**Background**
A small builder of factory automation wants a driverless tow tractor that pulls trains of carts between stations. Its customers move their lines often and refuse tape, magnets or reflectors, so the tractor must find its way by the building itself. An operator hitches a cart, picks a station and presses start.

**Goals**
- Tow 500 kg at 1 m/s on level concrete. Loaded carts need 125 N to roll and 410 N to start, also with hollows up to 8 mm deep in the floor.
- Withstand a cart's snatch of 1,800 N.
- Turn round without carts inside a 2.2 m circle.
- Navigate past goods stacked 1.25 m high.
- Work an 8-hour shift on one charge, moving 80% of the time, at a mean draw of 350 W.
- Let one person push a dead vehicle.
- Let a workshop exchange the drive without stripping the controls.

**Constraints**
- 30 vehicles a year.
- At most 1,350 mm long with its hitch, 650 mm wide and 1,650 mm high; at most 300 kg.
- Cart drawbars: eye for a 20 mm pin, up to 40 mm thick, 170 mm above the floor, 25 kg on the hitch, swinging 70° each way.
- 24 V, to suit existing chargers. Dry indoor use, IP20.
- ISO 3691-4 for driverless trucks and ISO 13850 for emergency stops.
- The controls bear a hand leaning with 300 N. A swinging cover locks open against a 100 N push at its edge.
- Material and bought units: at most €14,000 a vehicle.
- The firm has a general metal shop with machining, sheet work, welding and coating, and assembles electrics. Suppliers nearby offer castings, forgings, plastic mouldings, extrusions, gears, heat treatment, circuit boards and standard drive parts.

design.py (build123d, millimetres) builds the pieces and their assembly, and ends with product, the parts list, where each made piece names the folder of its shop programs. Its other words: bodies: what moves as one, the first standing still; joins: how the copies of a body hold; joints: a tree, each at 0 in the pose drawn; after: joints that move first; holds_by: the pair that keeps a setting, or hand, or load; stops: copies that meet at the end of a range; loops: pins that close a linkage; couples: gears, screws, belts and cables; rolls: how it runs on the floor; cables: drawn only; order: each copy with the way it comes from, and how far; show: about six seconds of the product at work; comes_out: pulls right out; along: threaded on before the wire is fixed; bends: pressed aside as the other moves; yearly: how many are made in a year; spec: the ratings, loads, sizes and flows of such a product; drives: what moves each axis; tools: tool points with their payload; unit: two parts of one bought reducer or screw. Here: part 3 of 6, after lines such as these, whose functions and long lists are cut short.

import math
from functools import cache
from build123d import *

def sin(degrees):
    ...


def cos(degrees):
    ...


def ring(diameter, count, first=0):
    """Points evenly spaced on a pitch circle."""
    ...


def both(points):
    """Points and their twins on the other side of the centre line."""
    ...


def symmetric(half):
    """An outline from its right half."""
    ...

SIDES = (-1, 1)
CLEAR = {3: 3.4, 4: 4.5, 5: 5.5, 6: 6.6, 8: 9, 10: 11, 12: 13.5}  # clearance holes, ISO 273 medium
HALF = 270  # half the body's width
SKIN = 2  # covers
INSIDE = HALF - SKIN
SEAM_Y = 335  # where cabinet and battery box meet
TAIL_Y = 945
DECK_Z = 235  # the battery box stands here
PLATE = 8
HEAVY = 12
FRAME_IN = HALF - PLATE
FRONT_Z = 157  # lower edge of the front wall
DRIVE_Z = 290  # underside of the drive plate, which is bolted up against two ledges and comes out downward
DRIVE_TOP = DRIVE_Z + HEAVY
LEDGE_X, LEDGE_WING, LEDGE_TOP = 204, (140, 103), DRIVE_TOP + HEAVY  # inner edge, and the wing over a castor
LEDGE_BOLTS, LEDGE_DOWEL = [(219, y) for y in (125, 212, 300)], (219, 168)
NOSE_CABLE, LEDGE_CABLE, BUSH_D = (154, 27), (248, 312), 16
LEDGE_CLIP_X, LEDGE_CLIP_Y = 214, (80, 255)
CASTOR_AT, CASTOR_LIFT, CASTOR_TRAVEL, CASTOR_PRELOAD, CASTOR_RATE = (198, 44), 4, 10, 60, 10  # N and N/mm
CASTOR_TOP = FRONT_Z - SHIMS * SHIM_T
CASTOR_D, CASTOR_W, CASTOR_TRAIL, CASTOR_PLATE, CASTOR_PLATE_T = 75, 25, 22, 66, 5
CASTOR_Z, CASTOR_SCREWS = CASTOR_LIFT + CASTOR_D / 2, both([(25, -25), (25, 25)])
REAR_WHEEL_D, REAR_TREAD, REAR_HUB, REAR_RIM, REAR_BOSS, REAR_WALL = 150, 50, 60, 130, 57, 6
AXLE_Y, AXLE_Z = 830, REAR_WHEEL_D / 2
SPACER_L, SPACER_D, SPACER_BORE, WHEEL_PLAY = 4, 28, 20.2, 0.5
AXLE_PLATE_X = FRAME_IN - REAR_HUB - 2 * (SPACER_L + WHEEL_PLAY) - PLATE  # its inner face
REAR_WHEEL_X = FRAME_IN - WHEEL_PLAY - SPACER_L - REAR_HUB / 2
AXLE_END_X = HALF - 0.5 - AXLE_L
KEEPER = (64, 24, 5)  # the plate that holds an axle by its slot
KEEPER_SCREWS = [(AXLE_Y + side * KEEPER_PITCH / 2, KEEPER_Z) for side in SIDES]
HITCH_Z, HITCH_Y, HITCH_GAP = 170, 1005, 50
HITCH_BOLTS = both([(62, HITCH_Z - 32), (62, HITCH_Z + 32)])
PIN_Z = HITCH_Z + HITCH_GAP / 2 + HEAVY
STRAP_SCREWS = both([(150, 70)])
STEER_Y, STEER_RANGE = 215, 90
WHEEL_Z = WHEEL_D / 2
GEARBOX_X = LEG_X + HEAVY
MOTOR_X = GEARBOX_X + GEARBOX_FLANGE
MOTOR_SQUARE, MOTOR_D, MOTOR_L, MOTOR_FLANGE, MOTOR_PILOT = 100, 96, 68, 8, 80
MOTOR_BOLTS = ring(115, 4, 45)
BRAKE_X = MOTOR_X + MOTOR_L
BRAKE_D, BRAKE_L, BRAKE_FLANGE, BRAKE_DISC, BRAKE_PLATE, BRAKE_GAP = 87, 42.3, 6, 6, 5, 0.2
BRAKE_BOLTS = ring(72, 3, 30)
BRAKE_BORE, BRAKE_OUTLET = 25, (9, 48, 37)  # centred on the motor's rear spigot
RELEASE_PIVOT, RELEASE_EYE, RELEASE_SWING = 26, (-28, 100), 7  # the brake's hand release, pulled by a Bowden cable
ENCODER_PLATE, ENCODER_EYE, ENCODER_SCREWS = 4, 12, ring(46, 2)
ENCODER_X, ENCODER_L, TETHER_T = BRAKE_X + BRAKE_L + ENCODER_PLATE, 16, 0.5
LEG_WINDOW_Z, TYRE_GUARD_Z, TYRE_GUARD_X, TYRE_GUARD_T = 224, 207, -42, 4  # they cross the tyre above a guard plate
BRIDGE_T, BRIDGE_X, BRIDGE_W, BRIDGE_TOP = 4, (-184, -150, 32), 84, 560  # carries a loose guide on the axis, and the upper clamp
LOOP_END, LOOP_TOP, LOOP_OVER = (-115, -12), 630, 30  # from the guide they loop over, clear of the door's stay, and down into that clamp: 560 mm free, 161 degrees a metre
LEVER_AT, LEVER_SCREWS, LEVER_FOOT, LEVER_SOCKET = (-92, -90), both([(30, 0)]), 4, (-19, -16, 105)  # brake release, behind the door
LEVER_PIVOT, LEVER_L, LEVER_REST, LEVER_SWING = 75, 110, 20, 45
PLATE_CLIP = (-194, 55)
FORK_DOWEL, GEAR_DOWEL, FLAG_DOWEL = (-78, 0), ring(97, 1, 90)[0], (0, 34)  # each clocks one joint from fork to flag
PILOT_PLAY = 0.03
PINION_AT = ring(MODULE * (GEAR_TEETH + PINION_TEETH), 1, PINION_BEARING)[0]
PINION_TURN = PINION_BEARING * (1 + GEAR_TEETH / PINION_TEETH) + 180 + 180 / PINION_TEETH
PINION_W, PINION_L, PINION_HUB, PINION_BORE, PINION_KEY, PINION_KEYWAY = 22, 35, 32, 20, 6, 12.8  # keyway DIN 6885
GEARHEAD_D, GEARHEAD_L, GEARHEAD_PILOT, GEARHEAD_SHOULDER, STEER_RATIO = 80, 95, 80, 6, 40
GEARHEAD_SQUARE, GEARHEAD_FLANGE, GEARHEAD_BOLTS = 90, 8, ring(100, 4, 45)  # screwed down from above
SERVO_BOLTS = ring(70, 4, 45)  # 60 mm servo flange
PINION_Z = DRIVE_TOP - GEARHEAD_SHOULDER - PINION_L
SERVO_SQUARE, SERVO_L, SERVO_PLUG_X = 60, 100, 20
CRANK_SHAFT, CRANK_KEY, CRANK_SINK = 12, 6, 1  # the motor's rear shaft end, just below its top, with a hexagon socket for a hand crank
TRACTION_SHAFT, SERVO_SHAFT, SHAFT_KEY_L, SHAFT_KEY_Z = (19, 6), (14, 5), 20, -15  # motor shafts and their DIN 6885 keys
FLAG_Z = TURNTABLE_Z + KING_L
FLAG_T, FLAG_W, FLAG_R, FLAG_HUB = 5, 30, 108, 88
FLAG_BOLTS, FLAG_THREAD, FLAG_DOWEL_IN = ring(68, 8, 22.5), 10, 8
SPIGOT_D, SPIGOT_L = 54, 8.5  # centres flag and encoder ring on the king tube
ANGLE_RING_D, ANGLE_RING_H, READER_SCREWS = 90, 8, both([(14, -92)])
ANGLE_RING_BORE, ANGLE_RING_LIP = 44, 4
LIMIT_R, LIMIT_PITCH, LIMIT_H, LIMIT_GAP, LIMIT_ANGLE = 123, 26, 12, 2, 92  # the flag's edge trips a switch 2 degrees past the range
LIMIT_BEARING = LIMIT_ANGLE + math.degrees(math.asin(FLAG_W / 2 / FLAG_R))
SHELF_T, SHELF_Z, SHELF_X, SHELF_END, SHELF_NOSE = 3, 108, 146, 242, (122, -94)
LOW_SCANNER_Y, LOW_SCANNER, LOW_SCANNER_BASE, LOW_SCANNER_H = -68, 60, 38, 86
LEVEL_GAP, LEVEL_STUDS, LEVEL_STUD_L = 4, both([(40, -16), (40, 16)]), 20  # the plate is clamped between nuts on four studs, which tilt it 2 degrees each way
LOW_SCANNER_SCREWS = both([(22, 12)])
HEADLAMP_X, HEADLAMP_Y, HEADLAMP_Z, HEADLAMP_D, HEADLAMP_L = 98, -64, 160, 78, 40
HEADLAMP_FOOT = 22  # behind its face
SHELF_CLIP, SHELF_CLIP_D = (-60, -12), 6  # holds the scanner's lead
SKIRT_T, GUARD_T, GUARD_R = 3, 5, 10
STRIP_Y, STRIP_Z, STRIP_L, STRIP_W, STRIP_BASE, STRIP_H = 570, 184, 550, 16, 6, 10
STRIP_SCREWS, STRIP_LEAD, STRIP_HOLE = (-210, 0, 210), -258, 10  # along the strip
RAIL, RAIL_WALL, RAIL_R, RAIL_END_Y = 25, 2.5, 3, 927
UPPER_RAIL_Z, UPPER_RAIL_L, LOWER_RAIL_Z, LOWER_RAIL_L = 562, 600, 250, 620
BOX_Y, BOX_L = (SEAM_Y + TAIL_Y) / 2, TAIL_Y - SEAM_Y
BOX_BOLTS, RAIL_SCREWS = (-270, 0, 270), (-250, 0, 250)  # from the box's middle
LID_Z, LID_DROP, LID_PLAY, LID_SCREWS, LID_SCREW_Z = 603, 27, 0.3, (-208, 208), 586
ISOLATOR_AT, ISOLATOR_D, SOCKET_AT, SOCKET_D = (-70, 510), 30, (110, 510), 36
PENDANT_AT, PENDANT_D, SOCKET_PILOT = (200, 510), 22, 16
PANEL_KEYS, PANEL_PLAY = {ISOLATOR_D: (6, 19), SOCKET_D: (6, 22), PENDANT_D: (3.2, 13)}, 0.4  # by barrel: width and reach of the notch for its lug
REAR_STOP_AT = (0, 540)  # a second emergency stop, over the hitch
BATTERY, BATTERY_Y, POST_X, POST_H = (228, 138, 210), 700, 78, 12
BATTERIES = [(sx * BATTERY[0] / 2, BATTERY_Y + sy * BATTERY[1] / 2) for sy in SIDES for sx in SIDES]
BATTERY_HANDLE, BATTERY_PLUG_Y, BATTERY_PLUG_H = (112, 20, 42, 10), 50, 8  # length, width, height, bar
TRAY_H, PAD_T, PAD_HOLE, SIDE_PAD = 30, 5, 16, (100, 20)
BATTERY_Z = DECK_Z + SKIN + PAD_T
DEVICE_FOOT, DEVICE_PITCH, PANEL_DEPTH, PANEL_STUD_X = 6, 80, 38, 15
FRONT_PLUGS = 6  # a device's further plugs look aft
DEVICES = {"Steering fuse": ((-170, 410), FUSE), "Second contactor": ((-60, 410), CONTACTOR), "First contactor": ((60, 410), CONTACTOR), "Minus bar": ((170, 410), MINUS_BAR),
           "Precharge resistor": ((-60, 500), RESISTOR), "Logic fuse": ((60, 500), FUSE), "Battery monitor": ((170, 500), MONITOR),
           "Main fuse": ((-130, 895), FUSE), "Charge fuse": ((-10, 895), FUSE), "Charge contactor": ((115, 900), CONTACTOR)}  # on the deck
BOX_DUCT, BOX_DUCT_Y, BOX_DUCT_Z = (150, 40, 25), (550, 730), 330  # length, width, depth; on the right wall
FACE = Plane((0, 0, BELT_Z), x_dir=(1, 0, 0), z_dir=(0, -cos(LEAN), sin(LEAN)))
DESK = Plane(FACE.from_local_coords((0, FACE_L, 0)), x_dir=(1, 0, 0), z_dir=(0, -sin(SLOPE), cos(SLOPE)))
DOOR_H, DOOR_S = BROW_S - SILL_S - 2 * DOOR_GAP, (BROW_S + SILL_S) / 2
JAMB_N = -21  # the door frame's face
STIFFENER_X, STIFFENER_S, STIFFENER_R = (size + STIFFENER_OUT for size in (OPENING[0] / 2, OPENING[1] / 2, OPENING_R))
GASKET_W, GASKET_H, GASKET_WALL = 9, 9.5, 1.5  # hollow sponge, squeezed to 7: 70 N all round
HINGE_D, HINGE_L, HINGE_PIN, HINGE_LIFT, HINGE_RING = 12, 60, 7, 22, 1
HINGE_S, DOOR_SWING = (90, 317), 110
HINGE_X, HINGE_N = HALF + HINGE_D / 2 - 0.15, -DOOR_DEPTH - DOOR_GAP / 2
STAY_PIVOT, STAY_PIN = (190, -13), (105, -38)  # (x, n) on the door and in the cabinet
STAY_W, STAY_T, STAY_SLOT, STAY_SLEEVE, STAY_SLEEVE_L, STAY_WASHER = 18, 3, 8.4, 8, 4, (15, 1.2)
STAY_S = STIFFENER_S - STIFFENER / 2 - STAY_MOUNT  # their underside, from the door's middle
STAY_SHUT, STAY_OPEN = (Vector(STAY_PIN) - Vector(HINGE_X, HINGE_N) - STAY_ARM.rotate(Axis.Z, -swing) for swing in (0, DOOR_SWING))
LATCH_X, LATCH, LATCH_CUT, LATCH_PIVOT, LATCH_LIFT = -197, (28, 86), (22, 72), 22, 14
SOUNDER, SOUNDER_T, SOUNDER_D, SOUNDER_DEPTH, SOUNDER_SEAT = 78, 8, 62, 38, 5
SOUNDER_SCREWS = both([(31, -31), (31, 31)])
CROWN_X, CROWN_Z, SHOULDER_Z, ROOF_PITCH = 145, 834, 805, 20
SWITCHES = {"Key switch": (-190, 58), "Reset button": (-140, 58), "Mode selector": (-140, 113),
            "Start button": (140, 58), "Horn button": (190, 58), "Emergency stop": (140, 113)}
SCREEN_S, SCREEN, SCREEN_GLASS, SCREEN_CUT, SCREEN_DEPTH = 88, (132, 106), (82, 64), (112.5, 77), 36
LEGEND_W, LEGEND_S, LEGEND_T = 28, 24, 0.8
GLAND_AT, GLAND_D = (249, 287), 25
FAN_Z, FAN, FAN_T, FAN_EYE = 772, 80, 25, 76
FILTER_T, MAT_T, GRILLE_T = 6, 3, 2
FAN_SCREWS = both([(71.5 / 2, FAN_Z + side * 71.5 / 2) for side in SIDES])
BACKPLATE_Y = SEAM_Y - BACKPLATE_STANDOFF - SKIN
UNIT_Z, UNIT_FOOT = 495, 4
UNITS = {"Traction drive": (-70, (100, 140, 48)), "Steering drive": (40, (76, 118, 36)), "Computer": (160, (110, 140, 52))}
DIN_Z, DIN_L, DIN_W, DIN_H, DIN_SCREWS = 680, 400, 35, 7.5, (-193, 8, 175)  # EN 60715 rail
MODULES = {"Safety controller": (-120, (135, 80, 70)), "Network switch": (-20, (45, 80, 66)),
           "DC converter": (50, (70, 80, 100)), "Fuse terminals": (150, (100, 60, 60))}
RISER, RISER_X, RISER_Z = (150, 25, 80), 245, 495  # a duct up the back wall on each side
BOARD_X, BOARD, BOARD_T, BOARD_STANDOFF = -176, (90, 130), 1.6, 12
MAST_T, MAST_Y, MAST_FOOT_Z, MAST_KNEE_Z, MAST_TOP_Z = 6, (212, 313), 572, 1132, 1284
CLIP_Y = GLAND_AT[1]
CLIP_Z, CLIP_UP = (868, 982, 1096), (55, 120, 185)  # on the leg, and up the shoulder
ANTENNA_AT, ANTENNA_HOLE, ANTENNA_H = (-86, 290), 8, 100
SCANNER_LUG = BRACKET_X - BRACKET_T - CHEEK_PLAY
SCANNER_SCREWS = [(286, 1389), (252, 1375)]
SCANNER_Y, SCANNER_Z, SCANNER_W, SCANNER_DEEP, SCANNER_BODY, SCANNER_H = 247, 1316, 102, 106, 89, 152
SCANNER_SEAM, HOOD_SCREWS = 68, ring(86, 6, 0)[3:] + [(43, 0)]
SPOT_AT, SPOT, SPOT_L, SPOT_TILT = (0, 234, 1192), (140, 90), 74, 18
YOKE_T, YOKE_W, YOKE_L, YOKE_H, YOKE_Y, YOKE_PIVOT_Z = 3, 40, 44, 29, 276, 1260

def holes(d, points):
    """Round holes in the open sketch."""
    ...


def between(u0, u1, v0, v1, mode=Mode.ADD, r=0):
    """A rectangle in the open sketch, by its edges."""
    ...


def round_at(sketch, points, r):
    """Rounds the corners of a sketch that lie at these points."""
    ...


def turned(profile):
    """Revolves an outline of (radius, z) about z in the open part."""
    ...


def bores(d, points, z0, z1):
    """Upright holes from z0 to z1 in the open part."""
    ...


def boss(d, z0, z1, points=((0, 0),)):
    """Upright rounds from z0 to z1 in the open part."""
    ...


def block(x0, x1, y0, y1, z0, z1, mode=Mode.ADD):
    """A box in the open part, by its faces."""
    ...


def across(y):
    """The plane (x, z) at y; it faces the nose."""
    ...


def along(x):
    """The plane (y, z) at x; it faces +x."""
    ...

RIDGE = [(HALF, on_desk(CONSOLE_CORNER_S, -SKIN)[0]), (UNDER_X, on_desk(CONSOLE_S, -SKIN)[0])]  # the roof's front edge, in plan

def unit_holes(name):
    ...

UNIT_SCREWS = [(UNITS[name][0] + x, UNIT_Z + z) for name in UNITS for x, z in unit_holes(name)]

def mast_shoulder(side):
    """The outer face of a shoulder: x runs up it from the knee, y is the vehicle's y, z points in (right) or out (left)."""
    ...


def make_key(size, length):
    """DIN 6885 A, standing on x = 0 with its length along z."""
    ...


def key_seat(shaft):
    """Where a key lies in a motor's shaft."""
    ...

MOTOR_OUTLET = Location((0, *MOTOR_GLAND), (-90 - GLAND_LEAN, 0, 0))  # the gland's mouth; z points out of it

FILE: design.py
def make_traction_stator():
    with BuildPart() as case:
        with BuildSketch():
            RectangleRounded(MOTOR_SQUARE, MOTOR_SQUARE, 9)
            holes(CLEAR[6], MOTOR_BOLTS)
        extrude(amount=MOTOR_FLANGE)
        boss(MOTOR_PILOT, -3, 0)
        boss(MOTOR_D, MOTOR_FLANGE, MOTOR_L)
        boss(BRAKE_BORE - PILOT_PLAY, MOTOR_L, MOTOR_L + 3)  # centres the brake
        block(-30, 30, 34, 64, 18, MOTOR_L - 1)  # terminal box with three M6 studs
        with Locations(MOTOR_OUTLET):
            Cylinder(13.5, 29, align=(Align.CENTER, Align.CENTER, Align.MAX))  # M25 gland, for 11 to 17 mm
        bores(20.06, [(0, 0)], -3, MOTOR_L + 3)
        bores(62.8, [(0, 0)], 13, 55)
        bores(4, BRAKE_BOLTS, MOTOR_L - 12, MOTOR_L)
    return case.part


def make_traction_rotor():
    with BuildPart() as rotor:
        boss(TRACTION_SHAFT[0], -27, 0)
        boss(20, 0, MOTOR_L + 4)
        boss(62, 13.1, 54.9)
        boss(14, MOTOR_L, MOTOR_L + 28)
        boss(8, MOTOR_L, MOTOR_L + BRAKE_L + ENCODER_PLATE + ENCODER_L - 2)
        with Locations((4, 0, MOTOR_L + 15)):
            add(make_key(5, 16), mode=Mode.SUBTRACT)
        with Locations(key_seat(TRACTION_SHAFT)):
            add(make_key(TRACTION_SHAFT[1], SHAFT_KEY_L), mode=Mode.SUBTRACT)
    return rotor.part


def make_brake_body():
    coil, (eye_x, eye_y), (lead_x, lead_y, lead_z) = BRAKE_FLANGE + BRAKE_DISC + BRAKE_PLATE + BRAKE_GAP, RELEASE_EYE, BRAKE_OUTLET
    with BuildPart() as brake:
        boss(BRAKE_D, 0, BRAKE_FLANGE)
        boss(8, 0, coil, BRAKE_BOLTS)
        boss(BRAKE_D, coil, BRAKE_L)
        block(lead_x - 5, lead_x + 5, 36, lead_y, lead_z - 4, lead_z + 4)  # lead outlet
        with Locations(along(0).location * Pos(0, RELEASE_PIVOT)):
            Cylinder(3, BRAKE_D + 20)  # trunnions of the release yoke
        block(eye_x - 7, eye_x + 7, 20, eye_y + 7, 0.5, 4.5)  # stop for the Bowden cable's sheath
        bores(5, [RELEASE_EYE], 0, 5)
        bores(BRAKE_BORE, [(0, 0)], 0, BRAKE_L)
        bores(4.3, BRAKE_BOLTS, 0, BRAKE_L)
    return brake.part


def make_release_yoke():
    """Rocks on the brake's trunnions and draws the armature off the disc; its two draw bolts are left off"""
    inside, (eye_x, eye_y) = BRAKE_D / 2 + 1.5, RELEASE_EYE
    with BuildPart() as yoke:
        with BuildSketch(Plane.XY.offset(RELEASE_PIVOT)):
            Circle(inside + 6)
            between(eye_x - 5, eye_x + 5, 0, eye_y + 6)
            Circle(inside, mode=Mode.SUBTRACT)
            between(-BRAKE_D, BRAKE_D, -BRAKE_D, -6, Mode.SUBTRACT)
            holes(2, [RELEASE_EYE])
        extrude(amount=5, both=True)
        with Locations(along(0).location * Pos(0, RELEASE_PIVOT)):
            Cylinder(3.05, 2 * BRAKE_D, mode=Mode.SUBTRACT)
    return yoke.part


def make_release_lever_base():
    x, y, top = LEVER_SOCKET
    with BuildPart() as base:
        with BuildSketch():
            RectangleRounded(76, 30, 5)
            holes(CLEAR[5], LEVER_SCREWS)
        extrude(amount=LEVER_FOOT)
        block(-15, 7, -15, 15, 0, top - 6)  # holds the toggle and the switch
        boss(12, top - 12, top, [(x, y)])  # adjuster for the sheath
        bores(5, [(x, y)], top - 12, top)
        with Locations(along(0).location * Pos(0, LEVER_PIVOT)):
            Cylinder(5.03, 40, mode=Mode.SUBTRACT)
    return base.part


def make_release_lever():
    """Drawn about its pivot, z."""
    with BuildPart() as lever:
        with BuildSketch():
            Circle(13)
            between(-7, 7, 0, LEVER_L / 2)
        extrude(amount=7)
        boss(10, -29, 0)
        boss(27, -29, -22.2)  # drum for the wire
        with Locations(Location((0, 0.75 * LEVER_L, 3.5), (90, 0, 0))):
            Cylinder(9, LEVER_L / 2)
    return lever.part


def make_brake_armature():
    with BuildPart() as plate:
        with BuildSketch(Plane.XY.offset(BRAKE_FLANGE + BRAKE_DISC)):
            Circle(BRAKE_D / 2 - 0.5)
            holes(BRAKE_BORE, [(0, 0)])
            holes(8.1, BRAKE_BOLTS)
        extrude(amount=BRAKE_PLATE)
    return plate.part


def make_brake_disc():
    with BuildPart() as disc:
        boss(62, BRAKE_FLANGE, BRAKE_FLANGE + BRAKE_DISC)
        boss(24, BRAKE_FLANGE, BRAKE_FLANGE + 18)
        bores(14, [(0, 0)], 0, BRAKE_L)
        block(0, 9.3, -2.5, 2.5, 0, BRAKE_L, Mode.SUBTRACT)
    return disc.part


def make_encoder_housing():
    """Rides on the motor's shaft, on two bearings of its own."""
    with BuildPart() as housing:
        boss(38, 2, ENCODER_L)
        block(-7, 7, 14, 25, 3, ENCODER_L - 1)  # keyed plug
        bores(12.04, [(0, 0)], 2, ENCODER_L - 1)
        bores(29, [(0, 0)], 6, 11)
    return housing.part


def make_encoder_disc():
    with BuildPart() as disc:
        boss(12, 2, ENCODER_L - 1.1)
        boss(26, 8, 9)
        bores(8, [(0, 0)], 0, ENCODER_L)
    return disc.part


def make_encoder_tether():
    """A cranked leaf: it keeps the housing from turning, and leaves it to the shaft to centre it."""
    with BuildPart() as leaf:
        with BuildSketch(Plane.XZ):
            Polygon(*symmetric([(19.3, 2 - TETHER_T), (19.3, 0), (27, 0), (27, TETHER_T), (19.3 + TETHER_T, TETHER_T), (19.3 + TETHER_T, 2)]), align=None)
        extrude(amount=10, both=True)
        bores(14, [(0, 0)], 0, 2)
        bores(CLEAR[3], ENCODER_SCREWS, 0, TETHER_T)
    return leaf.part


def make_gearhead_housing():
    with BuildPart() as housing:
        with BuildSketch():
            RectangleRounded(GEARHEAD_SQUARE, GEARHEAD_SQUARE, 12)
            holes(CLEAR[6], GEARHEAD_BOLTS)
        extrude(amount=GEARHEAD_FLANGE)
        boss(GEARHEAD_PILOT - 0.03, -3, 0)
        boss(GEARHEAD_D, 0, GEARHEAD_L)
        bores(25.1, [(0, 0)], -3, GEARHEAD_L - 4.9)
        bores(20, [(0, 0)], 0, GEARHEAD_L)
        bores(50.05, [(0, 0)], GEARHEAD_L - 3.5, GEARHEAD_L)
        bores(5, SERVO_BOLTS, GEARHEAD_L - 12, GEARHEAD_L)
    return housing.part


PINION_KEY_AT = (PINION_BORE / 2 - 3.5, 0, -GEARHEAD_SHOULDER - 17)


def make_gearhead_output():
    end = 1 - GEARHEAD_SHOULDER - PINION_L
    with BuildPart() as shaft:
        boss(25, -GEARHEAD_SHOULDER, GEARHEAD_L - 34.1)
        boss(PINION_BORE, end, 0)
        bores(6, [(0, 0)], end, end + 16)
        with Locations(PINION_KEY_AT):
            add(make_key(PINION_KEY, 28), mode=Mode.SUBTRACT)
    return shaft.part


def make_steering_stator():
    with BuildPart() as case:
        with BuildSketch():
            RectangleRounded(SERVO_SQUARE, SERVO_SQUARE, 4)
            holes(CLEAR[5], SERVO_BOLTS)
        extrude(amount=SERVO_L)
        bores(16, ring(76, 4, 45), 7, SERVO_L)  # grooves for the screws
        boss(50, -3, 0)
        boss(14, SERVO_L, SERVO_L + 10, both([(SERVO_PLUG_X, 0)]))  # keyed plugs: power and encoder
        bores(14.06, [(0, 0)], -3, 12)
        bores(30.8, [(0, 0)], 12, 68)
        bores(CRANK_SHAFT + 0.06, [(0, 0)], 67, SERVO_L)
    return case.part


def make_steering_rotor():
    with BuildPart() as rotor:
        boss(SERVO_SHAFT[0], -30, 13)
        boss(30, 12.1, 67.9)
        boss(CRANK_SHAFT, 67, SERVO_L - CRANK_SINK)
        with BuildSketch(Plane.XY.offset(SERVO_L - CRANK_SINK)):
            RegularPolygon(CRANK_KEY / 2, 6, major_radius=False)
        extrude(amount=-10, mode=Mode.SUBTRACT)
        with Locations(key_seat(SERVO_SHAFT)):
            add(make_key(SERVO_SHAFT[1], SHAFT_KEY_L), mode=Mode.SUBTRACT)
    return rotor.part


@cache
def make_cable_bush(hole, grip):
    """Snaps into a hole in so thick a plate, whose top is z = 0."""
    r, tip = hole / 2 - 0.1, -grip - 3
    with BuildPart() as bush:
        turned([(r - 1.4, tip), (r - 0.5, tip), (r, -grip - 1), (r + 0.5, -grip - 0.1), (r, -grip - 0.1), (r, 0), (r + 3, 0), (r + 3, 2), (r, 2), (r - 1.4, 0.5)])
        for x, y in ((hole, 1), (1, hole)):
            block(-x, x, -y, y, tip, -2, Mode.SUBTRACT)  # slits let the barbs give
    return bush.part


def make_angle_ring():
    with BuildPart() as track:
        boss(ANGLE_RING_D, 0, ANGLE_RING_H)
        bores(ANGLE_RING_BORE, [(0, 0)], 0, ANGLE_RING_H)
        bores(SPIGOT_D, [(0, 0)], 0, ANGLE_RING_H - ANGLE_RING_LIP)
        with BuildSketch():
            with Locations(FLAG_DOWEL):
                SlotOverall(8, 6.02, rotation=90)  # the dowel clocks it, and leaves the centring to the spigot
        extrude(amount=ANGLE_RING_H, mode=Mode.SUBTRACT)
        bores(CLEAR[5], FLAG_BOLTS, 0, ANGLE_RING_H)
    return track.part


def make_angle_reader():
    high, y = FLAG_Z + FLAG_T - DRIVE_TOP, READER_SCREWS[0][1]
    with BuildPart() as reader:
        block(-20, 20, y - 7, y + 18, 0, 4)
        block(-9, 9, y + 4, y + 18, 0, high + 10)
        block(-9, 9, y + 4, -ANGLE_RING_D / 2 - 0.8, high - 1, high + 10)
        bores(CLEAR[4], READER_SCREWS, 0, 4)
    return reader.part


@cache
def make_limit_switch():
    with BuildPart() as sensor:
        with BuildSketch():
            between(FLAG_R + LIMIT_GAP - LIMIT_R, 11, -18, 18, r=2)
            holes(CLEAR[4], ring(LIMIT_PITCH, 2, 90))
        extrude(amount=LIMIT_H)
    return sensor.part


# ======== Bought: sensors and lamps
SCANNER_BACK = SCANNER_DEEP - SCANNER_W / 2


def make_top_scanner_body():
    lugs = [(y - SCANNER_Y, z - SCANNER_Z) for y, z in SCANNER_SCREWS]
    with BuildPart() as body:
        with BuildSketch():
            Circle(SCANNER_W / 2)
            between(-SCANNER_W / 2, SCANNER_W / 2, 0, SCANNER_BACK)
        extrude(amount=SCANNER_BODY)
        fillet(body.edges().group_by(Axis.Z)[0], 3)
        with BuildSketch(Plane.XY.offset(SCANNER_SEAM)):  # seam of the housing
            Rectangle(2 * SCANNER_W, 2 * SCANNER_DEEP)
            Circle(SCANNER_W / 2 - 0.8, mode=Mode.SUBTRACT)
            between(0.8 - SCANNER_W / 2, SCANNER_W / 2 - 0.8, 0, SCANNER_BACK - 0.8, Mode.SUBTRACT)
        extrude(amount=1, mode=Mode.SUBTRACT)
        with BuildSketch(Plane.YZ):
            with Locations(*lugs):
                Circle(6)
        extrude(amount=SCANNER_LUG, both=True)
        with BuildSketch(along(SCANNER_LUG - 11), along(-SCANNER_LUG)):
            with Locations(*lugs):
                Circle(2.5)
        extrude(amount=11, mode=Mode.SUBTRACT)
        add(display_shield(), mode=Mode.SUBTRACT)
        block(-4, 4, -SCANNER_W, 3 - SCANNER_W / 2, 67, SCANNER_BODY, Mode.SUBTRACT)
    return body.part

@cache
def display_shield():
    with BuildPart() as display:
        with BuildSketch(Plane.XZ) as shield:
            between(-15, 15, 31, 64)
            round_at(shield, both([(15, 31)]), 13)
        extrude(amount=SCANNER_W)
        Cylinder(SCANNER_W / 2, 2 * SCANNER_H, mode=Mode.INTERSECT)
        Cylinder(SCANNER_W / 2 - 2, 2 * SCANNER_H, mode=Mode.SUBTRACT)
    return display.part


def make_top_scanner_display():
    with BuildPart() as display:
        add(display_shield())
        with BuildPart(mode=Mode.SUBTRACT):
            with BuildSketch(Plane.XZ):
                between(-3.5, 3.5, 37, 49)  # window of the digit
                with Locations(*both([(9, 45), (9, 57)])):
                    Circle(2.2)  # status lamps
            extrude(amount=SCANNER_W)
            Cylinder(SCANNER_W / 2 - 1, 2 * SCANNER_H, mode=Mode.SUBTRACT)
    return display.part


def make_top_scanner_hood():
    low = SCANNER_BODY
    with BuildPart() as hood:
        turned([(0, low), (48, low), (48, low + 5), (37, low + 8), (49, low + 38), (47.5, low + 39), (47.5, SCANNER_H - 6), (50, SCANNER_H - 5), (50, SCANNER_H - 1), (49, SCANNER_H), (0, SCANNER_H)])
        block(-32, 32, 28, SCANNER_BACK, low, SCANNER_H - 1)
        block(-3.9, 3.9, 0.3 - SCANNER_W / 2, 0, low, low + 4)
        block(-3.9, 3.9, 0.3 - SCANNER_W / 2, 2.9 - SCANNER_W / 2, 67.1, low + 4)  # sighting rib
        boss(5.5, low + 4, low + 9, HOOD_SCREWS)  # heads of the hood's screws
        bores(2.5, HOOD_SCREWS, low + 7.5, low + 9)
    return hood.part


def make_top_scanner_plug():
    with BuildPart() as plug:
        block(-34, 34, 14, SCANNER_BACK - 4, -16, 0)
    return plug.part


def make_low_scanner_base():
    with BuildPart() as base:
        with BuildSketch():
            RectangleRounded(LOW_SCANNER, LOW_SCANNER, 6)
        extrude(amount=LOW_SCANNER_BASE)
        block(-18, 18, 0, LOW_SCANNER / 2 + 12, 0, 20)  # plug unit
        block(-8, 8, 0, SHELF_CLIP[1] - LOW_SCANNER_Y + 6, 0, 14)  # angled plug
        with BuildSketch(across(1 - LOW_SCANNER / 2)):
            with Locations(*both([(0, 20), (13, 20)])):
                Circle(2)  # status lamps
        extrude(amount=1, mode=Mode.SUBTRACT)
        bores(3, LOW_SCANNER_SCREWS, 0, 7)
    return base.part


def make_low_scanner_hood():
    with BuildPart() as hood:
        turned([(0, LOW_SCANNER_BASE), (29, LOW_SCANNER_BASE), (28, LOW_SCANNER_BASE + 4), (25, LOW_SCANNER_H - 4), (22, LOW_SCANNER_H), (0, LOW_SCANNER_H)])
    return hood.part


@cache
def make_headlamp_housing():
    """The beam runs along z from the face at z = 0."""
    radius, drop = HEADLAMP_D / 2, HEADLAMP_Z - SHELF_Z
    with BuildPart() as housing:
        turned([(0, -6), (radius - 1, -6), (radius - 1, -16), (radius - 12, -HEADLAMP_L), (0, -HEADLAMP_L)])
        block(-10, 10, -drop, -15, -HEADLAMP_FOOT - 9, -HEADLAMP_FOOT + 9)
        with Locations(Location((0, -drop, -HEADLAMP_FOOT), (90, 0, 0))):
            Cylinder(3, 24, mode=Mode.SUBTRACT)
    return housing.part


@cache
def make_headlamp_lens():
    with BuildPart() as lens:
        turned([(0, -6), (HEADLAMP_D / 2 - 3, -6), (HEADLAMP_D / 2 - 3, -4), (0, -2)])
    return lens.part


@cache
def make_headlamp_rim():
    with BuildPart() as rim:
        turned([(HEADLAMP_D / 2 - 3, -6), (HEADLAMP_D / 2, -6), (HEADLAMP_D / 2, -1), (HEADLAMP_D / 2 - 1, 0), (HEADLAMP_D / 2 - 3, 0)])
    return rim.part


SPOT_PLANE = Plane(SPOT_AT, x_dir=(1, 0, 0), z_dir=(0, -cos(SPOT_TILT), -sin(SPOT_TILT)))
SPOT_LENSES = both([(30, 2)])


def make_spot_housing():
    a, b = SPOT[0] / 2, SPOT[1] / 2
    _, up, out = SPOT_PLANE.to_local_coords((0, YOKE_Y, YOKE_PIVOT_Z))
    with BuildPart() as housing:
        for z, shrink in ((-4, 0), (-24, 0.5), (-44, 2), (-62, 8), (-SPOT_L, 20)):
            with BuildSketch(Plane.XY.offset(z)):
                Ellipse(a - shrink, b - shrink)
        loft()
        with BuildSketch(Plane.YZ):
            SlotCenterPoint((up - 14, out), (up, out), 18)
        extrude(amount=YOKE_W / 2, both=True)
        with Locations(along(0).location * Pos(up, out)):
            Cylinder(CLEAR[8] / 2, YOKE_W, mode=Mode.SUBTRACT)
    return housing.part


def make_spot_rim():
    with BuildPart() as rim:
        with BuildSketch():
            Ellipse(SPOT[0] / 2, SPOT[1] / 2)
            Ellipse(SPOT[0] / 2 - 4, SPOT[1] / 2 - 4, mode=Mode.SUBTRACT)
        extrude(amount=-4)
    return rim.part


@cache
def make_spot_lens():
    with BuildPart() as lens:
        with Locations((0, 0, -20)):
            Sphere(26)
        split(bisect_by=Plane.XY.offset(-4))
        bores(5, [(0, 0)], 4.5, 6)  # the eye over its LED
    return lens.part


def make_antenna():
    with BuildPart() as rod:
        turned([(0, -MAST_T - 8), (ANTENNA_HOLE / 2, -MAST_T - 8), (ANTENNA_HOLE / 2, 0), (6.5, 0), (6.5, 12), (5, 14), (4.5, ANTENNA_H - 2), (3, ANTENNA_H), (0, ANTENNA_H)])
    return rod.part


@cache
def make_strip_base():
    with BuildPart() as base:
        with BuildSketch():
            RectangleRounded(STRIP_L, STRIP_W, 3)
            holes(3, [(x, 0) for x in STRIP_SCREWS])
        extrude(amount=STRIP_BASE)
        boss(STRIP_HOLE - 1, -SKIRT_T - PLATE, 0, [(STRIP_LEAD, 0)])  # sleeves its lead through skirt and frame
        bores(5, [(STRIP_LEAD, 0)], -SKIRT_T - PLATE, 0)
    return base.part


@cache
def make_strip_diffuser():
    with BuildPart() as diffuser:
        with BuildSketch(Plane.XY.offset(STRIP_BASE)):
            RectangleRounded(STRIP_L, STRIP_W, 3)
        extrude(amount=STRIP_H - STRIP_BASE)
        fillet(diffuser.edges().group_by(Axis.Z)[-1], 2.5)
    return diffuser.part


# ======== Bought: console and door fittings; the panel's face is z = 0
@cache
def make_switch_head():
    with BuildPart() as head:
        turned([(8, -16), (11, -16), (11, 0), (15, 0), (15, 8), (13.5, 10), (11.6, 10), (11.6, 3), (0, 3), (0, -2), (8, -2)])
        block(-1.5, 1.5, 10, 12.7, -1.6, 0)  # lug in the hole's notch
    return head.part


@cache
def make_switch_contacts(blocks):
    with BuildPart() as contacts:
        block(-15, 15, -17, 17, -20, -12)
        bores(22, [(0, 0)], -16, -12)
        for x in ((0,), (-10, 10))[blocks - 1]:
            block(x - 4.9, x + 4.9, -20, 20, -45, -20)
            bores(6.6, [(x, -15), (x, 15)], -45, -43)  # screw terminals
    return contacts.part


@cache
def make_button_cap(height):
    with BuildPart() as cap:
        boss(23, 3, height)
        fillet(cap.edges().group_by(Axis.Z)[-1], 1.5)
    return cap.part


def make_selector_handle():
    with BuildPart() as handle:
        boss(23, 3, 11)
        with BuildSketch(Plane.XY.offset(11)):
            RectangleRounded(8, 26, 3.5, rotation=-30)
        extrude(amount=11, taper=3)
        with Locations(Location((0, 0, 22), (0, 0, -30)) * Pos(0, 7)):
            Box(2, 12, 1.2, mode=Mode.SUBTRACT)  # pointer
    return handle.part


@cache
def make_legend_plate():
    with BuildPart() as plate:
        with BuildSketch():
            between(-LEGEND_W / 2, LEGEND_W / 2, 0, LEGEND_S, r=3)
            Circle(15, mode=Mode.SUBTRACT)  # the bezel
        extrude(amount=LEGEND_T)
    return plate.part


def make_lock_barrel():
    with BuildPart() as barrel:
        boss(23, 3, 12)
        chamfer(barrel.edges().group_by(Axis.Z)[-1], 1)
        block(-1.1, 1.1, -4.5, 4.5, 6, 12, Mode.SUBTRACT)  # keyway; the key is out
    return barrel.part


@cache
def make_mushroom():
    with BuildPart() as head:
        turned([(0, 3), (11.5, 3), (11.5, 22), (20, 27), (20, 37), (0, 39)])
        fillet(head.edges().filter_by(GeomType.CIRCLE).sort_by(Axis.Z)[-1], 4)
    return head.part


@cache
def make_stop_body():
    with BuildPart() as body:
        add(make_switch_head())
        boss(27, 8, 19)
        bores(23.2, [(0, 0)], 3, 19)
    return body.part


def make_screen_case():
    with BuildPart() as case:
        with BuildSketch():
            RectangleRounded(*SCREEN, 3)
        extrude(amount=5)
        chamfer(case.edges().group_by(Axis.Z)[-1], 1.5)
        with BuildSketch(Plane.XY.offset(3)):
            Rectangle(*SCREEN_GLASS)
        extrude(amount=2, mode=Mode.SUBTRACT)
        with BuildSketch():
            RectangleRounded(SCREEN_CUT[0] - 0.6, SCREEN_CUT[1] - 0.6, 2)
        extrude(amount=-SCREEN_DEPTH)
    return case.part


def make_frame(outside, inside, z0, z1):
    """A plain rectangular frame: the mask of the screen, and the clamps behind screen and latch."""
    with BuildPart() as frame:
        with BuildSketch(Plane.XY.offset(z0)):
            Rectangle(*outside)
            Rectangle(*inside, mode=Mode.SUBTRACT)
        extrude(amount=z1 - z0)
    return frame.part


SCREEN_VIEW = (SCREEN_GLASS[0] - 7, SCREEN_GLASS[1] - 7)


def make_screen_glass():
    with BuildPart() as glass:
        block(-SCREEN_VIEW[0] / 2, SCREEN_VIEW[0] / 2, -SCREEN_VIEW[1] / 2, SCREEN_VIEW[1] / 2, 3, 4)
    return glass.part


def make_latch_body():
    with BuildPart() as body:
        with BuildSketch():
            RectangleRounded(*LATCH, 10)
        extrude(amount=5)
        fillet(body.edges().group_by(Axis.Z)[-1], 2)
        with BuildSketch():
            RectangleRounded(LATCH_CUT[0] - 0.5, LATCH_CUT[1] - 0.5, 2)
        extrude(amount=-19)
        block(-8.5, 8.5, -30, LATCH_PIVOT - 10, -6, 5, Mode.SUBTRACT)  # the handle's pocket
        boss(13, -6, 1, [(0, -12)])  # lock barrel
        bores(10.1, [(0, LATCH_PIVOT)], -19, 5)
    return body.part


def make_latch_handle():
    with BuildPart() as handle:
        boss(10, JAMB_N - SKIN - 0.2, 5.1)
        boss(17, 5.1, 13)
        lifted = Plane((0, 0, 9), x_dir=(cos(LATCH_LIFT), 0, sin(LATCH_LIFT)), z_dir=(-sin(LATCH_LIFT), 0, cos(LATCH_LIFT)))
        with BuildSketch(lifted):
            between(-9, 62, -9, 9, r=7)
        extrude(amount=6)
        with BuildSketch(lifted.offset(6)):  # seam round the keyhole's cover
            with Locations((LATCH_PIVOT + 12, 0)):
                Circle(7)
                Circle(6, mode=Mode.SUBTRACT)
        extrude(amount=-1, mode=Mode.SUBTRACT)
    return handle.part


def make_latch_cam():
    with BuildPart() as cam:
        with BuildSketch(Plane.XY.offset(JAMB_N - SKIN - 0.2)):
            between(-9, 9, -48, 9, r=6)
        extrude(amount=-3)
        chamfer(cam.edges().group_by(Axis.Z)[-1], 2)  # rides up behind the door frame
    return cam.part


def make_sounder():
    with BuildPart() as sounder:
        with BuildSketch():
            RectangleRounded(SOUNDER, SOUNDER, 7)
        extrude(amount=SOUNDER_T)
        fillet(sounder.edges().group_by(Axis.Z)[-1], 2.5)
        boss(SOUNDER_D, -SOUNDER_DEPTH, 0)
        bores(CLEAR[3], SOUNDER_SCREWS, 0, SOUNDER_T)
        bores(6.5, SOUNDER_SCREWS, SOUNDER_SEAT, SOUNDER_T)
        with BuildSketch(Plane.XY.offset(SOUNDER_T)):  # grille: three rings of four slots
            for radius, first, span in ((27, -33, 66), (19, 14, 62), (10, -28, 56)):
                for quarter in range(4):
                    with BuildLine(mode=Mode.PRIVATE) as arc:
                        CenterArc((0, 0), radius, first + 90 * quarter, span)
                    SlotArc(arc.wire(), 2.6)
        extrude(amount=-6, mode=Mode.SUBTRACT)
    return sounder.part


def make_door_gasket():
    """A hollow D, with its crown at z = 0 and its flat back on the door's stiffener."""
    with BuildPart() as gasket:
        with BuildSketch(mode=Mode.PRIVATE) as rim:
            RectangleRounded(2 * STIFFENER_X, 2 * STIFFENER_S, STIFFENER_R)
        with BuildSketch(Plane.YZ):
            for wall, mode in ((0, Mode.ADD), (GASKET_WALL, Mode.SUBTRACT)):
                with Locations((-STIFFENER_S, GASKET_W / 2)):
                    Circle(GASKET_W / 2 - wall, mode=mode)
                between(wall - STIFFENER_S - GASKET_W / 2, GASKET_W / 2 - wall - STIFFENER_S, GASKET_W / 2, GASKET_H - wall, mode)
        sweep(path=rim.sketch.wire())
    return gasket.part


def hinge_barrel(side):
    """Half a barrel with its rounded end; side -1 is the lower half."""
    long = (HINGE_L - HINGE_RING) / 2
    with BuildPart() as half:
        with Locations(Location((0, side * (HINGE_L - long) / 2, HINGE_D / 2), (90, 0, 0))):
            Cylinder(HINGE_D / 2, long)
        fillet(half.edges().filter_by(GeomType.CIRCLE).sort_by(lambda edge: side * edge.center().Y)[-1], HINGE_D * 0.36)
    return half.part


@cache
def make_hinge_lower_half():
    with BuildPart() as half:
        add(hinge_barrel(-1))
        with Locations(Location((0, (HINGE_LIFT - HINGE_RING) / 2, HINGE_D / 2), (90, 0, 0))):
            Cylinder(HINGE_PIN / 2, HINGE_LIFT + HINGE_RING)
        chamfer(half.edges().filter_by(GeomType.CIRCLE).sort_by(Axis.Y)[-1], HINGE_PIN * 0.15)
    return half.part


@cache
def make_hinge_upper_half():
    with BuildPart() as half:
        add(hinge_barrel(1))
        with Locations(Location((0, HINGE_LIFT / 2, HINGE_D / 2), (90, 0, 0))):
            Cylinder(HINGE_PIN / 2 + 0.1, HINGE_LIFT + 2, mode=Mode.SUBTRACT)
    return half.part


@cache
def make_hinge_ring():
    with BuildPart() as washer:
        with Locations(Location((0, 0, HINGE_D / 2), (90, 0, 0))):
            Cylinder(HINGE_D / 2, HINGE_RING - 0.04)
            Cylinder(HINGE_PIN / 2 + 0.1, HINGE_RING, mode=Mode.SUBTRACT)
    return washer.part


# ======== Bought: electrics
NEAR, MID, FAR = 11, 27, 43  # rows of plugs, by their height over the backplate
SOCKETS = {  # the keyed plugs of each unit, by face: place across it, and row; "apron": at the foot of the front, facing up
    "Traction drive": dict(bottom=dict(plus=(-25, MID), minus=(25, MID)), apron=dict(motor=(-25, 60), encoder=(25, 55)),
                           top=dict(logic=(-40, MID), torque_off=(-20, MID), speed=(0, MID), bus=(20, MID))),
    "Steering drive": dict(bottom=dict(plus=(-15, MID), minus=(15, MID)), front=dict(motor=(-4, 0), encoder=(24, 0)),
                           top=dict(left=(-30, NEAR), angle=(-10, NEAR), right=(10, NEAR), bus_out=(-30, MID), torque_off=(-10, MID), logic=(10, MID), bus_in=(30, MID))),
    "Computer": dict(top=dict(battery=(10, NEAR), bus=(-30, MID), serial=(-10, MID), supply=(30, MID), network=(-30, FAR), antenna=(30, FAR))),
    "Safety controller": dict(bottom=dict(low=(-50, NEAR), second=(-30, NEAR), first=(-10, NEAR), angle=(10, NEAR), release=(30, NEAR), rear_stop=(50, NEAR),
                                          supply=(-10, MID), steering_off=(10, MID), traction_off=(30, MID), speed=(50, MID), pendant=(10, FAR), charge=(30, FAR), top=(50, FAR)),
                              top=dict(reset=(-50, MID), mode=(-20, MID), stop=(30, MID)), front=dict(brake=(20, 0), network=(50, 0))),
    "Network switch": dict(bottom=dict(supply=(-10, MID), computer=(-10, FAR), scanner=(10, FAR)), top=dict(screen=(-10, MID)), front=dict(safety=(0, 0))),
    "DC converter": dict(bottom=dict(feed=(-20, FAR), out=(20, FAR), cut_off=(20, NEAR)), top=dict(key=(-20, MID))),
    "Fuse terminals": dict(bottom=dict(plus=(20, NEAR), minus=(40, NEAR), board=(-40, NEAR), safety=(-20, NEAR), traction=(-40, MID), steering=(-20, MID), switch=(0, MID),
                                       computer=(40, MID), out=(-20, FAR), feed=(0, FAR)), top=dict(screen=(-20, MID)))}
SIGNAL_PLUG = (13, 14, 8)  # width, height, how far it stands out
POWER_PLUGS = {("Traction drive", "plus"): (20, 26, 16), ("Traction drive", "minus"): (20, 26, 16),  # 16 mm2, 125 A
               ("Traction drive", "motor"): (50, 24, 30),  # three poles at 15 mm pitch, 125 A
               ("Steering drive", "motor"): (27, 16, 14)}  # three poles at 7.62 mm pitch, 32 A


def socket_seats(name):
    """The mouth of each plug in its unit's frame; z points out of it."""
    _, height, depth = {**UNITS, **MODULES}[name][1]
    mouths = {}
    for face, plugs in SOCKETS[name].items():
        for plug, (x, row) in plugs.items():
            out = POWER_PLUGS.get((name, plug), SIGNAL_PLUG)[2]
            mouths[plug] = dict(top=Location((x, height / 2 + out, row), (-90, 0, 0)), bottom=Location((x, -height / 2 - out, row), (90, 0, 0)),
                                front=Location((x, height / 2 - 16, depth + out)), apron=Location((x, out - height / 2, row), (-90, 0, 0)))[face]
    return mouths


def add_sockets(name):
    for plug, mouth in socket_seats(name).items():
        with Locations(mouth):
            Box(*POWER_PLUGS.get((name, plug), SIGNAL_PLUG), align=(Align.CENTER, Align.CENTER, Align.MAX))


def make_panel_unit(name):
    width, height, depth = UNITS[name][1]
    with BuildPart() as unit:
        with BuildSketch():
            RectangleRounded(width + 20, height, 3)
            holes(CLEAR[4], unit_holes(name))
        extrude(amount=UNIT_FOOT)
        block(-width / 2, width / 2, -height / 2, height / 2, 0, depth)
        with Locations((0, 12 if "apron" in SOCKETS[name] else -12, depth)):
            with GridLocations(10, 0, int(width / 10) - 1, 1):
                Box(5, height - 40, 12, mode=Mode.SUBTRACT)  # cooling ribs
        add_sockets(name)
    return unit.part


def make_din_rail():
    with BuildPart() as rail:
        with BuildSketch(Plane.YZ):
            Polygon(*symmetric([(12.5, 1), (12.5, DIN_H), (DIN_W / 2, DIN_H), (DIN_W / 2, DIN_H - 1), (13.5, DIN_H - 1), (13.5, 0)]), align=None)
        extrude(amount=DIN_L / 2, both=True)
        bores(CLEAR[4], [(x, 0) for x in DIN_SCREWS], 0, 1)
    return rail.part


def make_rail_module(name):
    width, height, depth = MODULES[name][1]
    with BuildPart() as module:
        block(-width / 2, width / 2, -height / 2, height / 2, 3, depth)
        chamfer(module.edges().group_by(Axis.Z)[-1].filter_by(Axis.X), 8)
        block(-width, width, -DIN_W / 2, DIN_W / 2, DIN_H - 1, DIN_H, Mode.SUBTRACT)  # its clip grips the rail's lips
        block(-width, width, 1.5 - DIN_W / 2, DIN_W / 2 - 1.5, 0, DIN_H, Mode.SUBTRACT)
        add_sockets(name)
    return module.part


def make_fan_frame():
    with BuildPart() as frame:
        with BuildSketch():
            RectangleRounded(FAN, FAN, 4)
            holes(FAN_EYE, [(0, 0)])
            holes(4.3, [(x, z - FAN_Z) for x, z in FAN_SCREWS])
        extrude(amount=FAN_T)
        boss(35, 0, 3)
        with PolarLocations(28, 4, 45):
            Box(24, 4, 3, align=(Align.CENTER, Align.CENTER, Align.MIN))
    return frame.part


def make_fan_rotor():
    with BuildPart() as rotor:
        boss(35, 3, FAN_T - 2)
        with PolarLocations(26, 7):
            with Locations((0, 0, 13.5)):
                Box(19, 20, 1.2, rotation=(45, 0, 0))
    return rotor.part


def make_filter_mat():
    with BuildPart() as mat:
        boss(FAN, 0, MAT_T)
    return mat.part


def make_filter_frame():
    with BuildPart() as frame:
        with BuildSketch():
            RectangleRounded(FAN + 6, FAN + 6, 5)
            holes(4.3, [(x, z - FAN_Z) for x, z in FAN_SCREWS])
            holes(FAN_EYE, [(0, 0)])
        extrude(amount=FILTER_T)
        bores(FAN, [(0, 0)], 0, GRILLE_T + MAT_T)
    return frame.part


def make_filter_grille():
    with BuildPart() as grille:
        with BuildSketch():
            Circle(FAN / 2)
            for y in range(-28, 29, 8):
                with Locations((0, y)):
                    SlotOverall(2 * math.sqrt((FAN_EYE / 2 - 3) ** 2 - y ** 2), 5, mode=Mode.SUBTRACT)
        extrude(amount=GRILLE_T)
    return grille.part


@cache
def make_battery():
    with BuildPart() as battery:
        with BuildSketch():
            RectangleRounded(*BATTERY[:2], 6)
        extrude(amount=BATTERY[2])
        boss(16, BATTERY[2], BATTERY[2] + POST_H, both([(POST_X, 0)]))  # plus at -x
        boss(10, BATTERY[2], BATTERY[2] + BATTERY_PLUG_H, [(0, side * BATTERY_PLUG_Y) for side in SIDES])  # data plugs, in and out
        length, width, height, bar = BATTERY_HANDLE
        with BuildSketch(Plane.XZ):  # handle
            between(-length / 2, length / 2, BATTERY[2] - 2 * bar, BATTERY[2] + height, r=1.5 * bar)
            between(bar - length / 2, length / 2 - bar, BATTERY[2] - bar, BATTERY[2] + height - bar, Mode.SUBTRACT, bar / 2)
        extrude(amount=width / 2, both=True)
    return battery.part


@cache
def make_power_device(body, height, studs, plugs):
    """Contactor, fuse holder, resistor, battery monitor or minus bar: a flanged body with a row of M8 studs."""
    with BuildPart() as device:
        with BuildSketch():
            RectangleRounded(DEVICE_PITCH + 16, 30, 6)
            holes(CLEAR[6], ring(DEVICE_PITCH, 2))
        extrude(amount=DEVICE_FOOT)
        with BuildSketch():
            RectangleRounded(64, body, body / 2 - 6)
        extrude(amount=height)
        boss(12, height, height + POST_H, [(x, 0) for x in studs])
        for k, x in enumerate(plugs):
            block(x - 4.5, x + 4.5, SIDES[k >= FRONT_PLUGS] * (body / 2 + 6), 0, height - 18, height - 6)  # keyed plug
    return device.part


def make_panel_device(barrel, flange, studs=(), plugs=()):
    """Isolator or socket, put in from behind the panel; studs and keyed plugs at its back."""
    depth, (width, reach) = PANEL_DEPTH, PANEL_KEYS[barrel]
    with BuildPart() as device:
        boss(barrel, -SKIN, 12)
        boss(flange, -depth, -SKIN)
        block(0.1 - width / 2, width / 2 - 0.1, 0, reach - PANEL_PLAY, -SKIN, -0.2)  # its lug in the wall's notch keeps it from turning
        for d, points in ((12, studs), (10, plugs)):
            if points:
                boss(d, -depth - POST_H, -depth, points)
        bores(barrel - 10, [(0, 0)], 0, 12)
    return device.part


def make_socket_cap(barrel):
    with BuildPart() as cap:
        boss(barrel - 9.9, 5, 12)
        boss(barrel + 4, 12, 16)
    return cap.part


def make_isolator_knob():
    with BuildPart() as knob:
        boss(ISOLATOR_D - 9.94, 0, 22)
        with BuildSketch(Plane.XY.offset(18)):
            SlotOverall(52, 10)
        extrude(amount=16)
    return knob.part


# ======== Where things stand
UP, DOWN, LEFT, RIGHT, FORE, AFT = (0, 0, 1), (0, 0, -1), (-1, 0, 0), (1, 0, 0), (0, -1, 0), (0, 1, 0)


def seat(at, way, x=None):
    """A place whose z axis points along way."""
    return Plane(at, x_dir=x, z_dir=way).location


def side_seats(x, points, out=1):
    """Seats at (y, z) on both flanks, x from the middle; they face out, or in for out = -1."""
    return [seat((side * x, y, z), (side * out, 0, 0), AFT) for side in SIDES for y, z in points]


def seats(place, points, z, out=1):
    """Seats at (x, y) and height z in the frame of a place; they face along its z, or against it for out = -1."""
    return [place * Location((x, y, z), (0 if out > 0 else 180, 0, 0)) for x, y in points]


def flanks(inner, thick):
    """A flat piece stood up on both flanks."""
    return [along(-inner - thick).location, along(inner).location]


def turned_twins(place):
    """A place on the left, and on the right, turned over about the vehicle's y axis."""
    return [Pos(0, 0, place.position.Z) * Rot(0, 180, 0) * Pos(0, 0, -place.position.Z) * place, place]


FLOOR = Location()
STEER = Pos(0, STEER_Y)
GEARHEAD = STEER * Pos(*PINION_AT, DRIVE_TOP)
SERVO = GEARHEAD * Pos(0, 0, GEARHEAD_L)
PINION = GEARHEAD * Rot(0, 0, PINION_TURN)
WHEEL = seat((0, STEER_Y, WHEEL_Z), RIGHT, AFT)
GEARBOX, MOTOR, BRAKE, ENCODER = (WHEEL * Pos(0, 0, x) for x in (GEARBOX_X, MOTOR_X, BRAKE_X, ENCODER_X))
LIMITS = [STEER * Rot(0, 0, 90 - side * LIMIT_BEARING) * Pos(LIMIT_R, 0, DRIVE_TOP) for side in SIDES]
CASTORS = [Pos(x, y) for x, y in both([CASTOR_AT])]
CASTOR_AXLES = [at * along(0).location * Pos(CASTOR_TRAIL, CASTOR_Z) for at in CASTORS]
GRIPS = [along(GEARBOX_X).location * Pos(STEER_Y, LEG_WINDOW_Z), STEER * Location((*LOOP_END, BRIDGE_TOP), (0, 0, -90))]
LEVER_BASE = STEER * Pos(*LEVER_AT, DRIVE_TOP)
LEVER = LEVER_BASE * along(7.1).location * Location((0, LEVER_PIVOT, 0), (0, 0, -LEVER_REST))
LEDGE_CLIPS = [seat((side * LEDGE_CLIP_X, y, LEDGE_TOP), UP, (side, 0, 0)) for side in SIDES for y in LEDGE_CLIP_Y]
PLATE_CLIP_AT, SHELF_CLIP_AT = STEER * Pos(*PLATE_CLIP, DRIVE_TOP), seat((*SHELF_CLIP, SHELF_Z), UP, FORE)
BUSHES = [*seats(FLOOR, both([NOSE_CABLE]), FRONT_Z + HEAVY), *seats(FLOOR, both([NOSE_CABLE, LEDGE_CABLE]), LEDGE_TOP)]
REAR_WHEELS = side_seats(REAR_WHEEL_X - REAR_HUB / 2, [(AXLE_Y, AXLE_Z)])
AXLES = [seat((side * AXLE_END_X, AXLE_Y, AXLE_Z), (side, 0, 0), (0, side, 0)) for side in SIDES]
SPACERS = [*side_seats(FRAME_IN - WHEEL_PLAY, [(AXLE_Y, AXLE_Z)], -1), *side_seats(AXLE_PLATE_X + PLATE + WHEEL_PLAY, [(AXLE_Y, AXLE_Z)])]
HITCH = Pos(0, HITCH_Y, PIN_Z)
RAILS = {z: [seat((side * (HALF + RAIL / 2), RAIL_END_Y, z), (side, 0, 0), (0, 0, -side)) for side in SIDES] for z in (UPPER_RAIL_Z, LOWER_RAIL_Z)}
PLUGS = [seat((side * (HALF + RAIL / 2), y, z), way, RIGHT) for z, length in ((UPPER_RAIL_Z, UPPER_RAIL_L), (LOWER_RAIL_Z, LOWER_RAIL_L))
         for side in SIDES for y, way in ((RAIL_END_Y, AFT), (RAIL_END_Y - length, FORE))]
RAIL_SEATS = [(BOX_Y + y, z) for z in RAILS for y in RAIL_SCREWS]
STRIPS = side_seats(HALF + SKIRT_T, [(STRIP_Y, STRIP_Z)])
TRAY_AT = Pos(0, BATTERY_Y, DECK_Z)
SIDE_PAD_Z = BATTERY_Z + SIDE_PAD[1] / 2 + 1
SIDE_PADS = [*side_seats(BATTERY[0], [(y, SIDE_PAD_Z) for _, y in BATTERIES[::2]]),
             *[seat((x, BATTERY_Y + side * BATTERY[1], SIDE_PAD_Z), (0, side, 0), RIGHT) for side in SIDES for x, _ in BATTERIES[:2]]]
ISOLATOR, SOCKET, PENDANT, REAR_STOP = (seat((x, TAIL_Y, z), AFT, RIGHT) for x, z in (ISOLATOR_AT, SOCKET_AT, PENDANT_AT, REAR_STOP_AT))
PANEL_STUDS, SOCKET_PLUGS = both([(PANEL_STUD_X, 0)]), [(0, k * SOCKET_PILOT) for k in (-1, 0, 1)]
DEVICE_AT = {name: Pos(*at, DECK_Z) for name, (at, _) in DEVICES.items()}
BOX_DUCTS = [seat((INSIDE, y, BOX_DUCT_Z), LEFT, AFT) for y in BOX_DUCT_Y]
RISERS = [seat((side * RISER_X, SEAM_Y - SKIN, RISER_Z), FORE, UP) for side in SIDES]
DOOR = FACE.location * Pos(0, DOOR_S)
LATCH_AT = DOOR * Pos(LATCH_X, 0)
HANDLE = LATCH_AT * Pos(0, LATCH_PIVOT)
HINGES = [seat(FACE.from_local_coords((HINGE_X - HINGE_D / 2, s, HINGE_N)), RIGHT, -FACE.z_dir) for s in HINGE_S]
STAY_PLANE = DOOR * across(STAY_S).location  # (x, n); its z runs down the door
STAY_AT = STAY_PLANE * Pos(*STAY_PIVOT, (STAY_SLEEVE_L - STAY_T) / 2) * Rot(0, 0, math.degrees(math.atan2(STAY_SHUT.Y, STAY_SHUT.X)))
HINGE_AT = FACE.from_local_coords((HINGE_X, HINGE_S[0], HINGE_N))
SWITCH = {name: DESK.location * Pos(*at) for name, at in SWITCHES.items()}
LEGENDS = [at for name, at in SWITCH.items() if name != "Emergency stop"]
EMERGENCY_STOPS = [SWITCH["Emergency stop"], REAR_STOP]
SCREEN_AT = DESK.location * Pos(0, SCREEN_S)
BACKPLATE = across(BACKPLATE_Y).location
UNIT_AT = {**{name: BACKPLATE * Pos(x, UNIT_Z) for name, (x, _) in UNITS.items()}, **{name: BACKPLATE * Pos(x, DIN_Z) for name, (x, _) in MODULES.items()}}
BOARD_AT = BACKPLATE * Pos(BOARD_X, UNIT_Z, BOARD_STANDOFF - SKIN)
BACK = across(SEAM_Y - SKIN).location
RIDGE_WAY = (Vector(*RIDGE[1]) - Vector(*RIDGE[0])).normalized()
ROOF_GUSSETS = [seat((side * (INSIDE - 0.5), RIDGE[0][1] + 4.5, SHOULDER_Z - SKIN), (RIDGE_WAY.Y, -side * RIDGE_WAY.X, 0), (side * RIDGE_WAY.X, RIDGE_WAY.Y, 0)) for side in SIDES]
GLAND = Pos(*GLAND_AT, SHOULDER_Z)
CLIPS = [*[seat((HALF, CLIP_Y, z), LEFT, AFT) for z in CLIP_Z],
         *[seat(mast_shoulder(1).from_local_coords((up, CLIP_Y, MAST_T)), mast_shoulder(1).z_dir, AFT) for up in CLIP_UP]]
SCANNER = Pos(0, SCANNER_Y, SCANNER_Z)
LOW_PLATE_AT = Pos(0, LOW_SCANNER_Y, SHELF_Z + LEVEL_GAP)
HEADLAMPS = [across(HEADLAMP_Y).location * Pos(side * HEADLAMP_X, HEADLAMP_Z) for side in SIDES]
LID_SEATS = [(BOX_Y + y, LID_SCREW_Z) for y in LID_SCREWS]
BACKPLATE_NUTS = UNIT_SCREWS + [(x, DIN_Z) for x in DIN_SCREWS]

CAP, BUTTON = "ISO4762", "ISO7380"
SCREWS = {  # standard, thread, length, seats
    "Keeper screw, thread lock": (CAP, 6, 12, side_seats(AXLE_PLATE_X - KEEPER[2], KEEPER_SCREWS, -1)),
    "Castor screw, thread lock": (CAP, 6, 20, [place for at in CASTORS for place in seats(at, CASTOR_SCREWS, CASTOR_TOP - CASTOR_PLATE_T, -1)]),
    "Hitch bolt, thread lock": (CAP, 12, 25, seats(across(TAIL_Y + HEAVY).location, HITCH_BOLTS, 0, -1)),
    "Strap screw": (BUTTON, 6, 12, seats(across(TAIL_Y + 3).location, STRAP_SCREWS, 0, -1)),

    "Drive plate bolt, thread lock": (CAP, 10, 25, seats(FLOOR, both(LEDGE_BOLTS), DRIVE_Z, -1)),
    "Gearhead screw": (CAP, 6, 16, seats(GEARHEAD, GEARHEAD_BOLTS, GEARHEAD_FLANGE)),
    "Pinion screw, thread lock": (CAP, 6, 12, seats(STEER, [PINION_AT], PINION_Z - 2, -1)),
    "Servo screw": (CAP, 5, 16, seats(SERVO, SERVO_BOLTS, 7)),
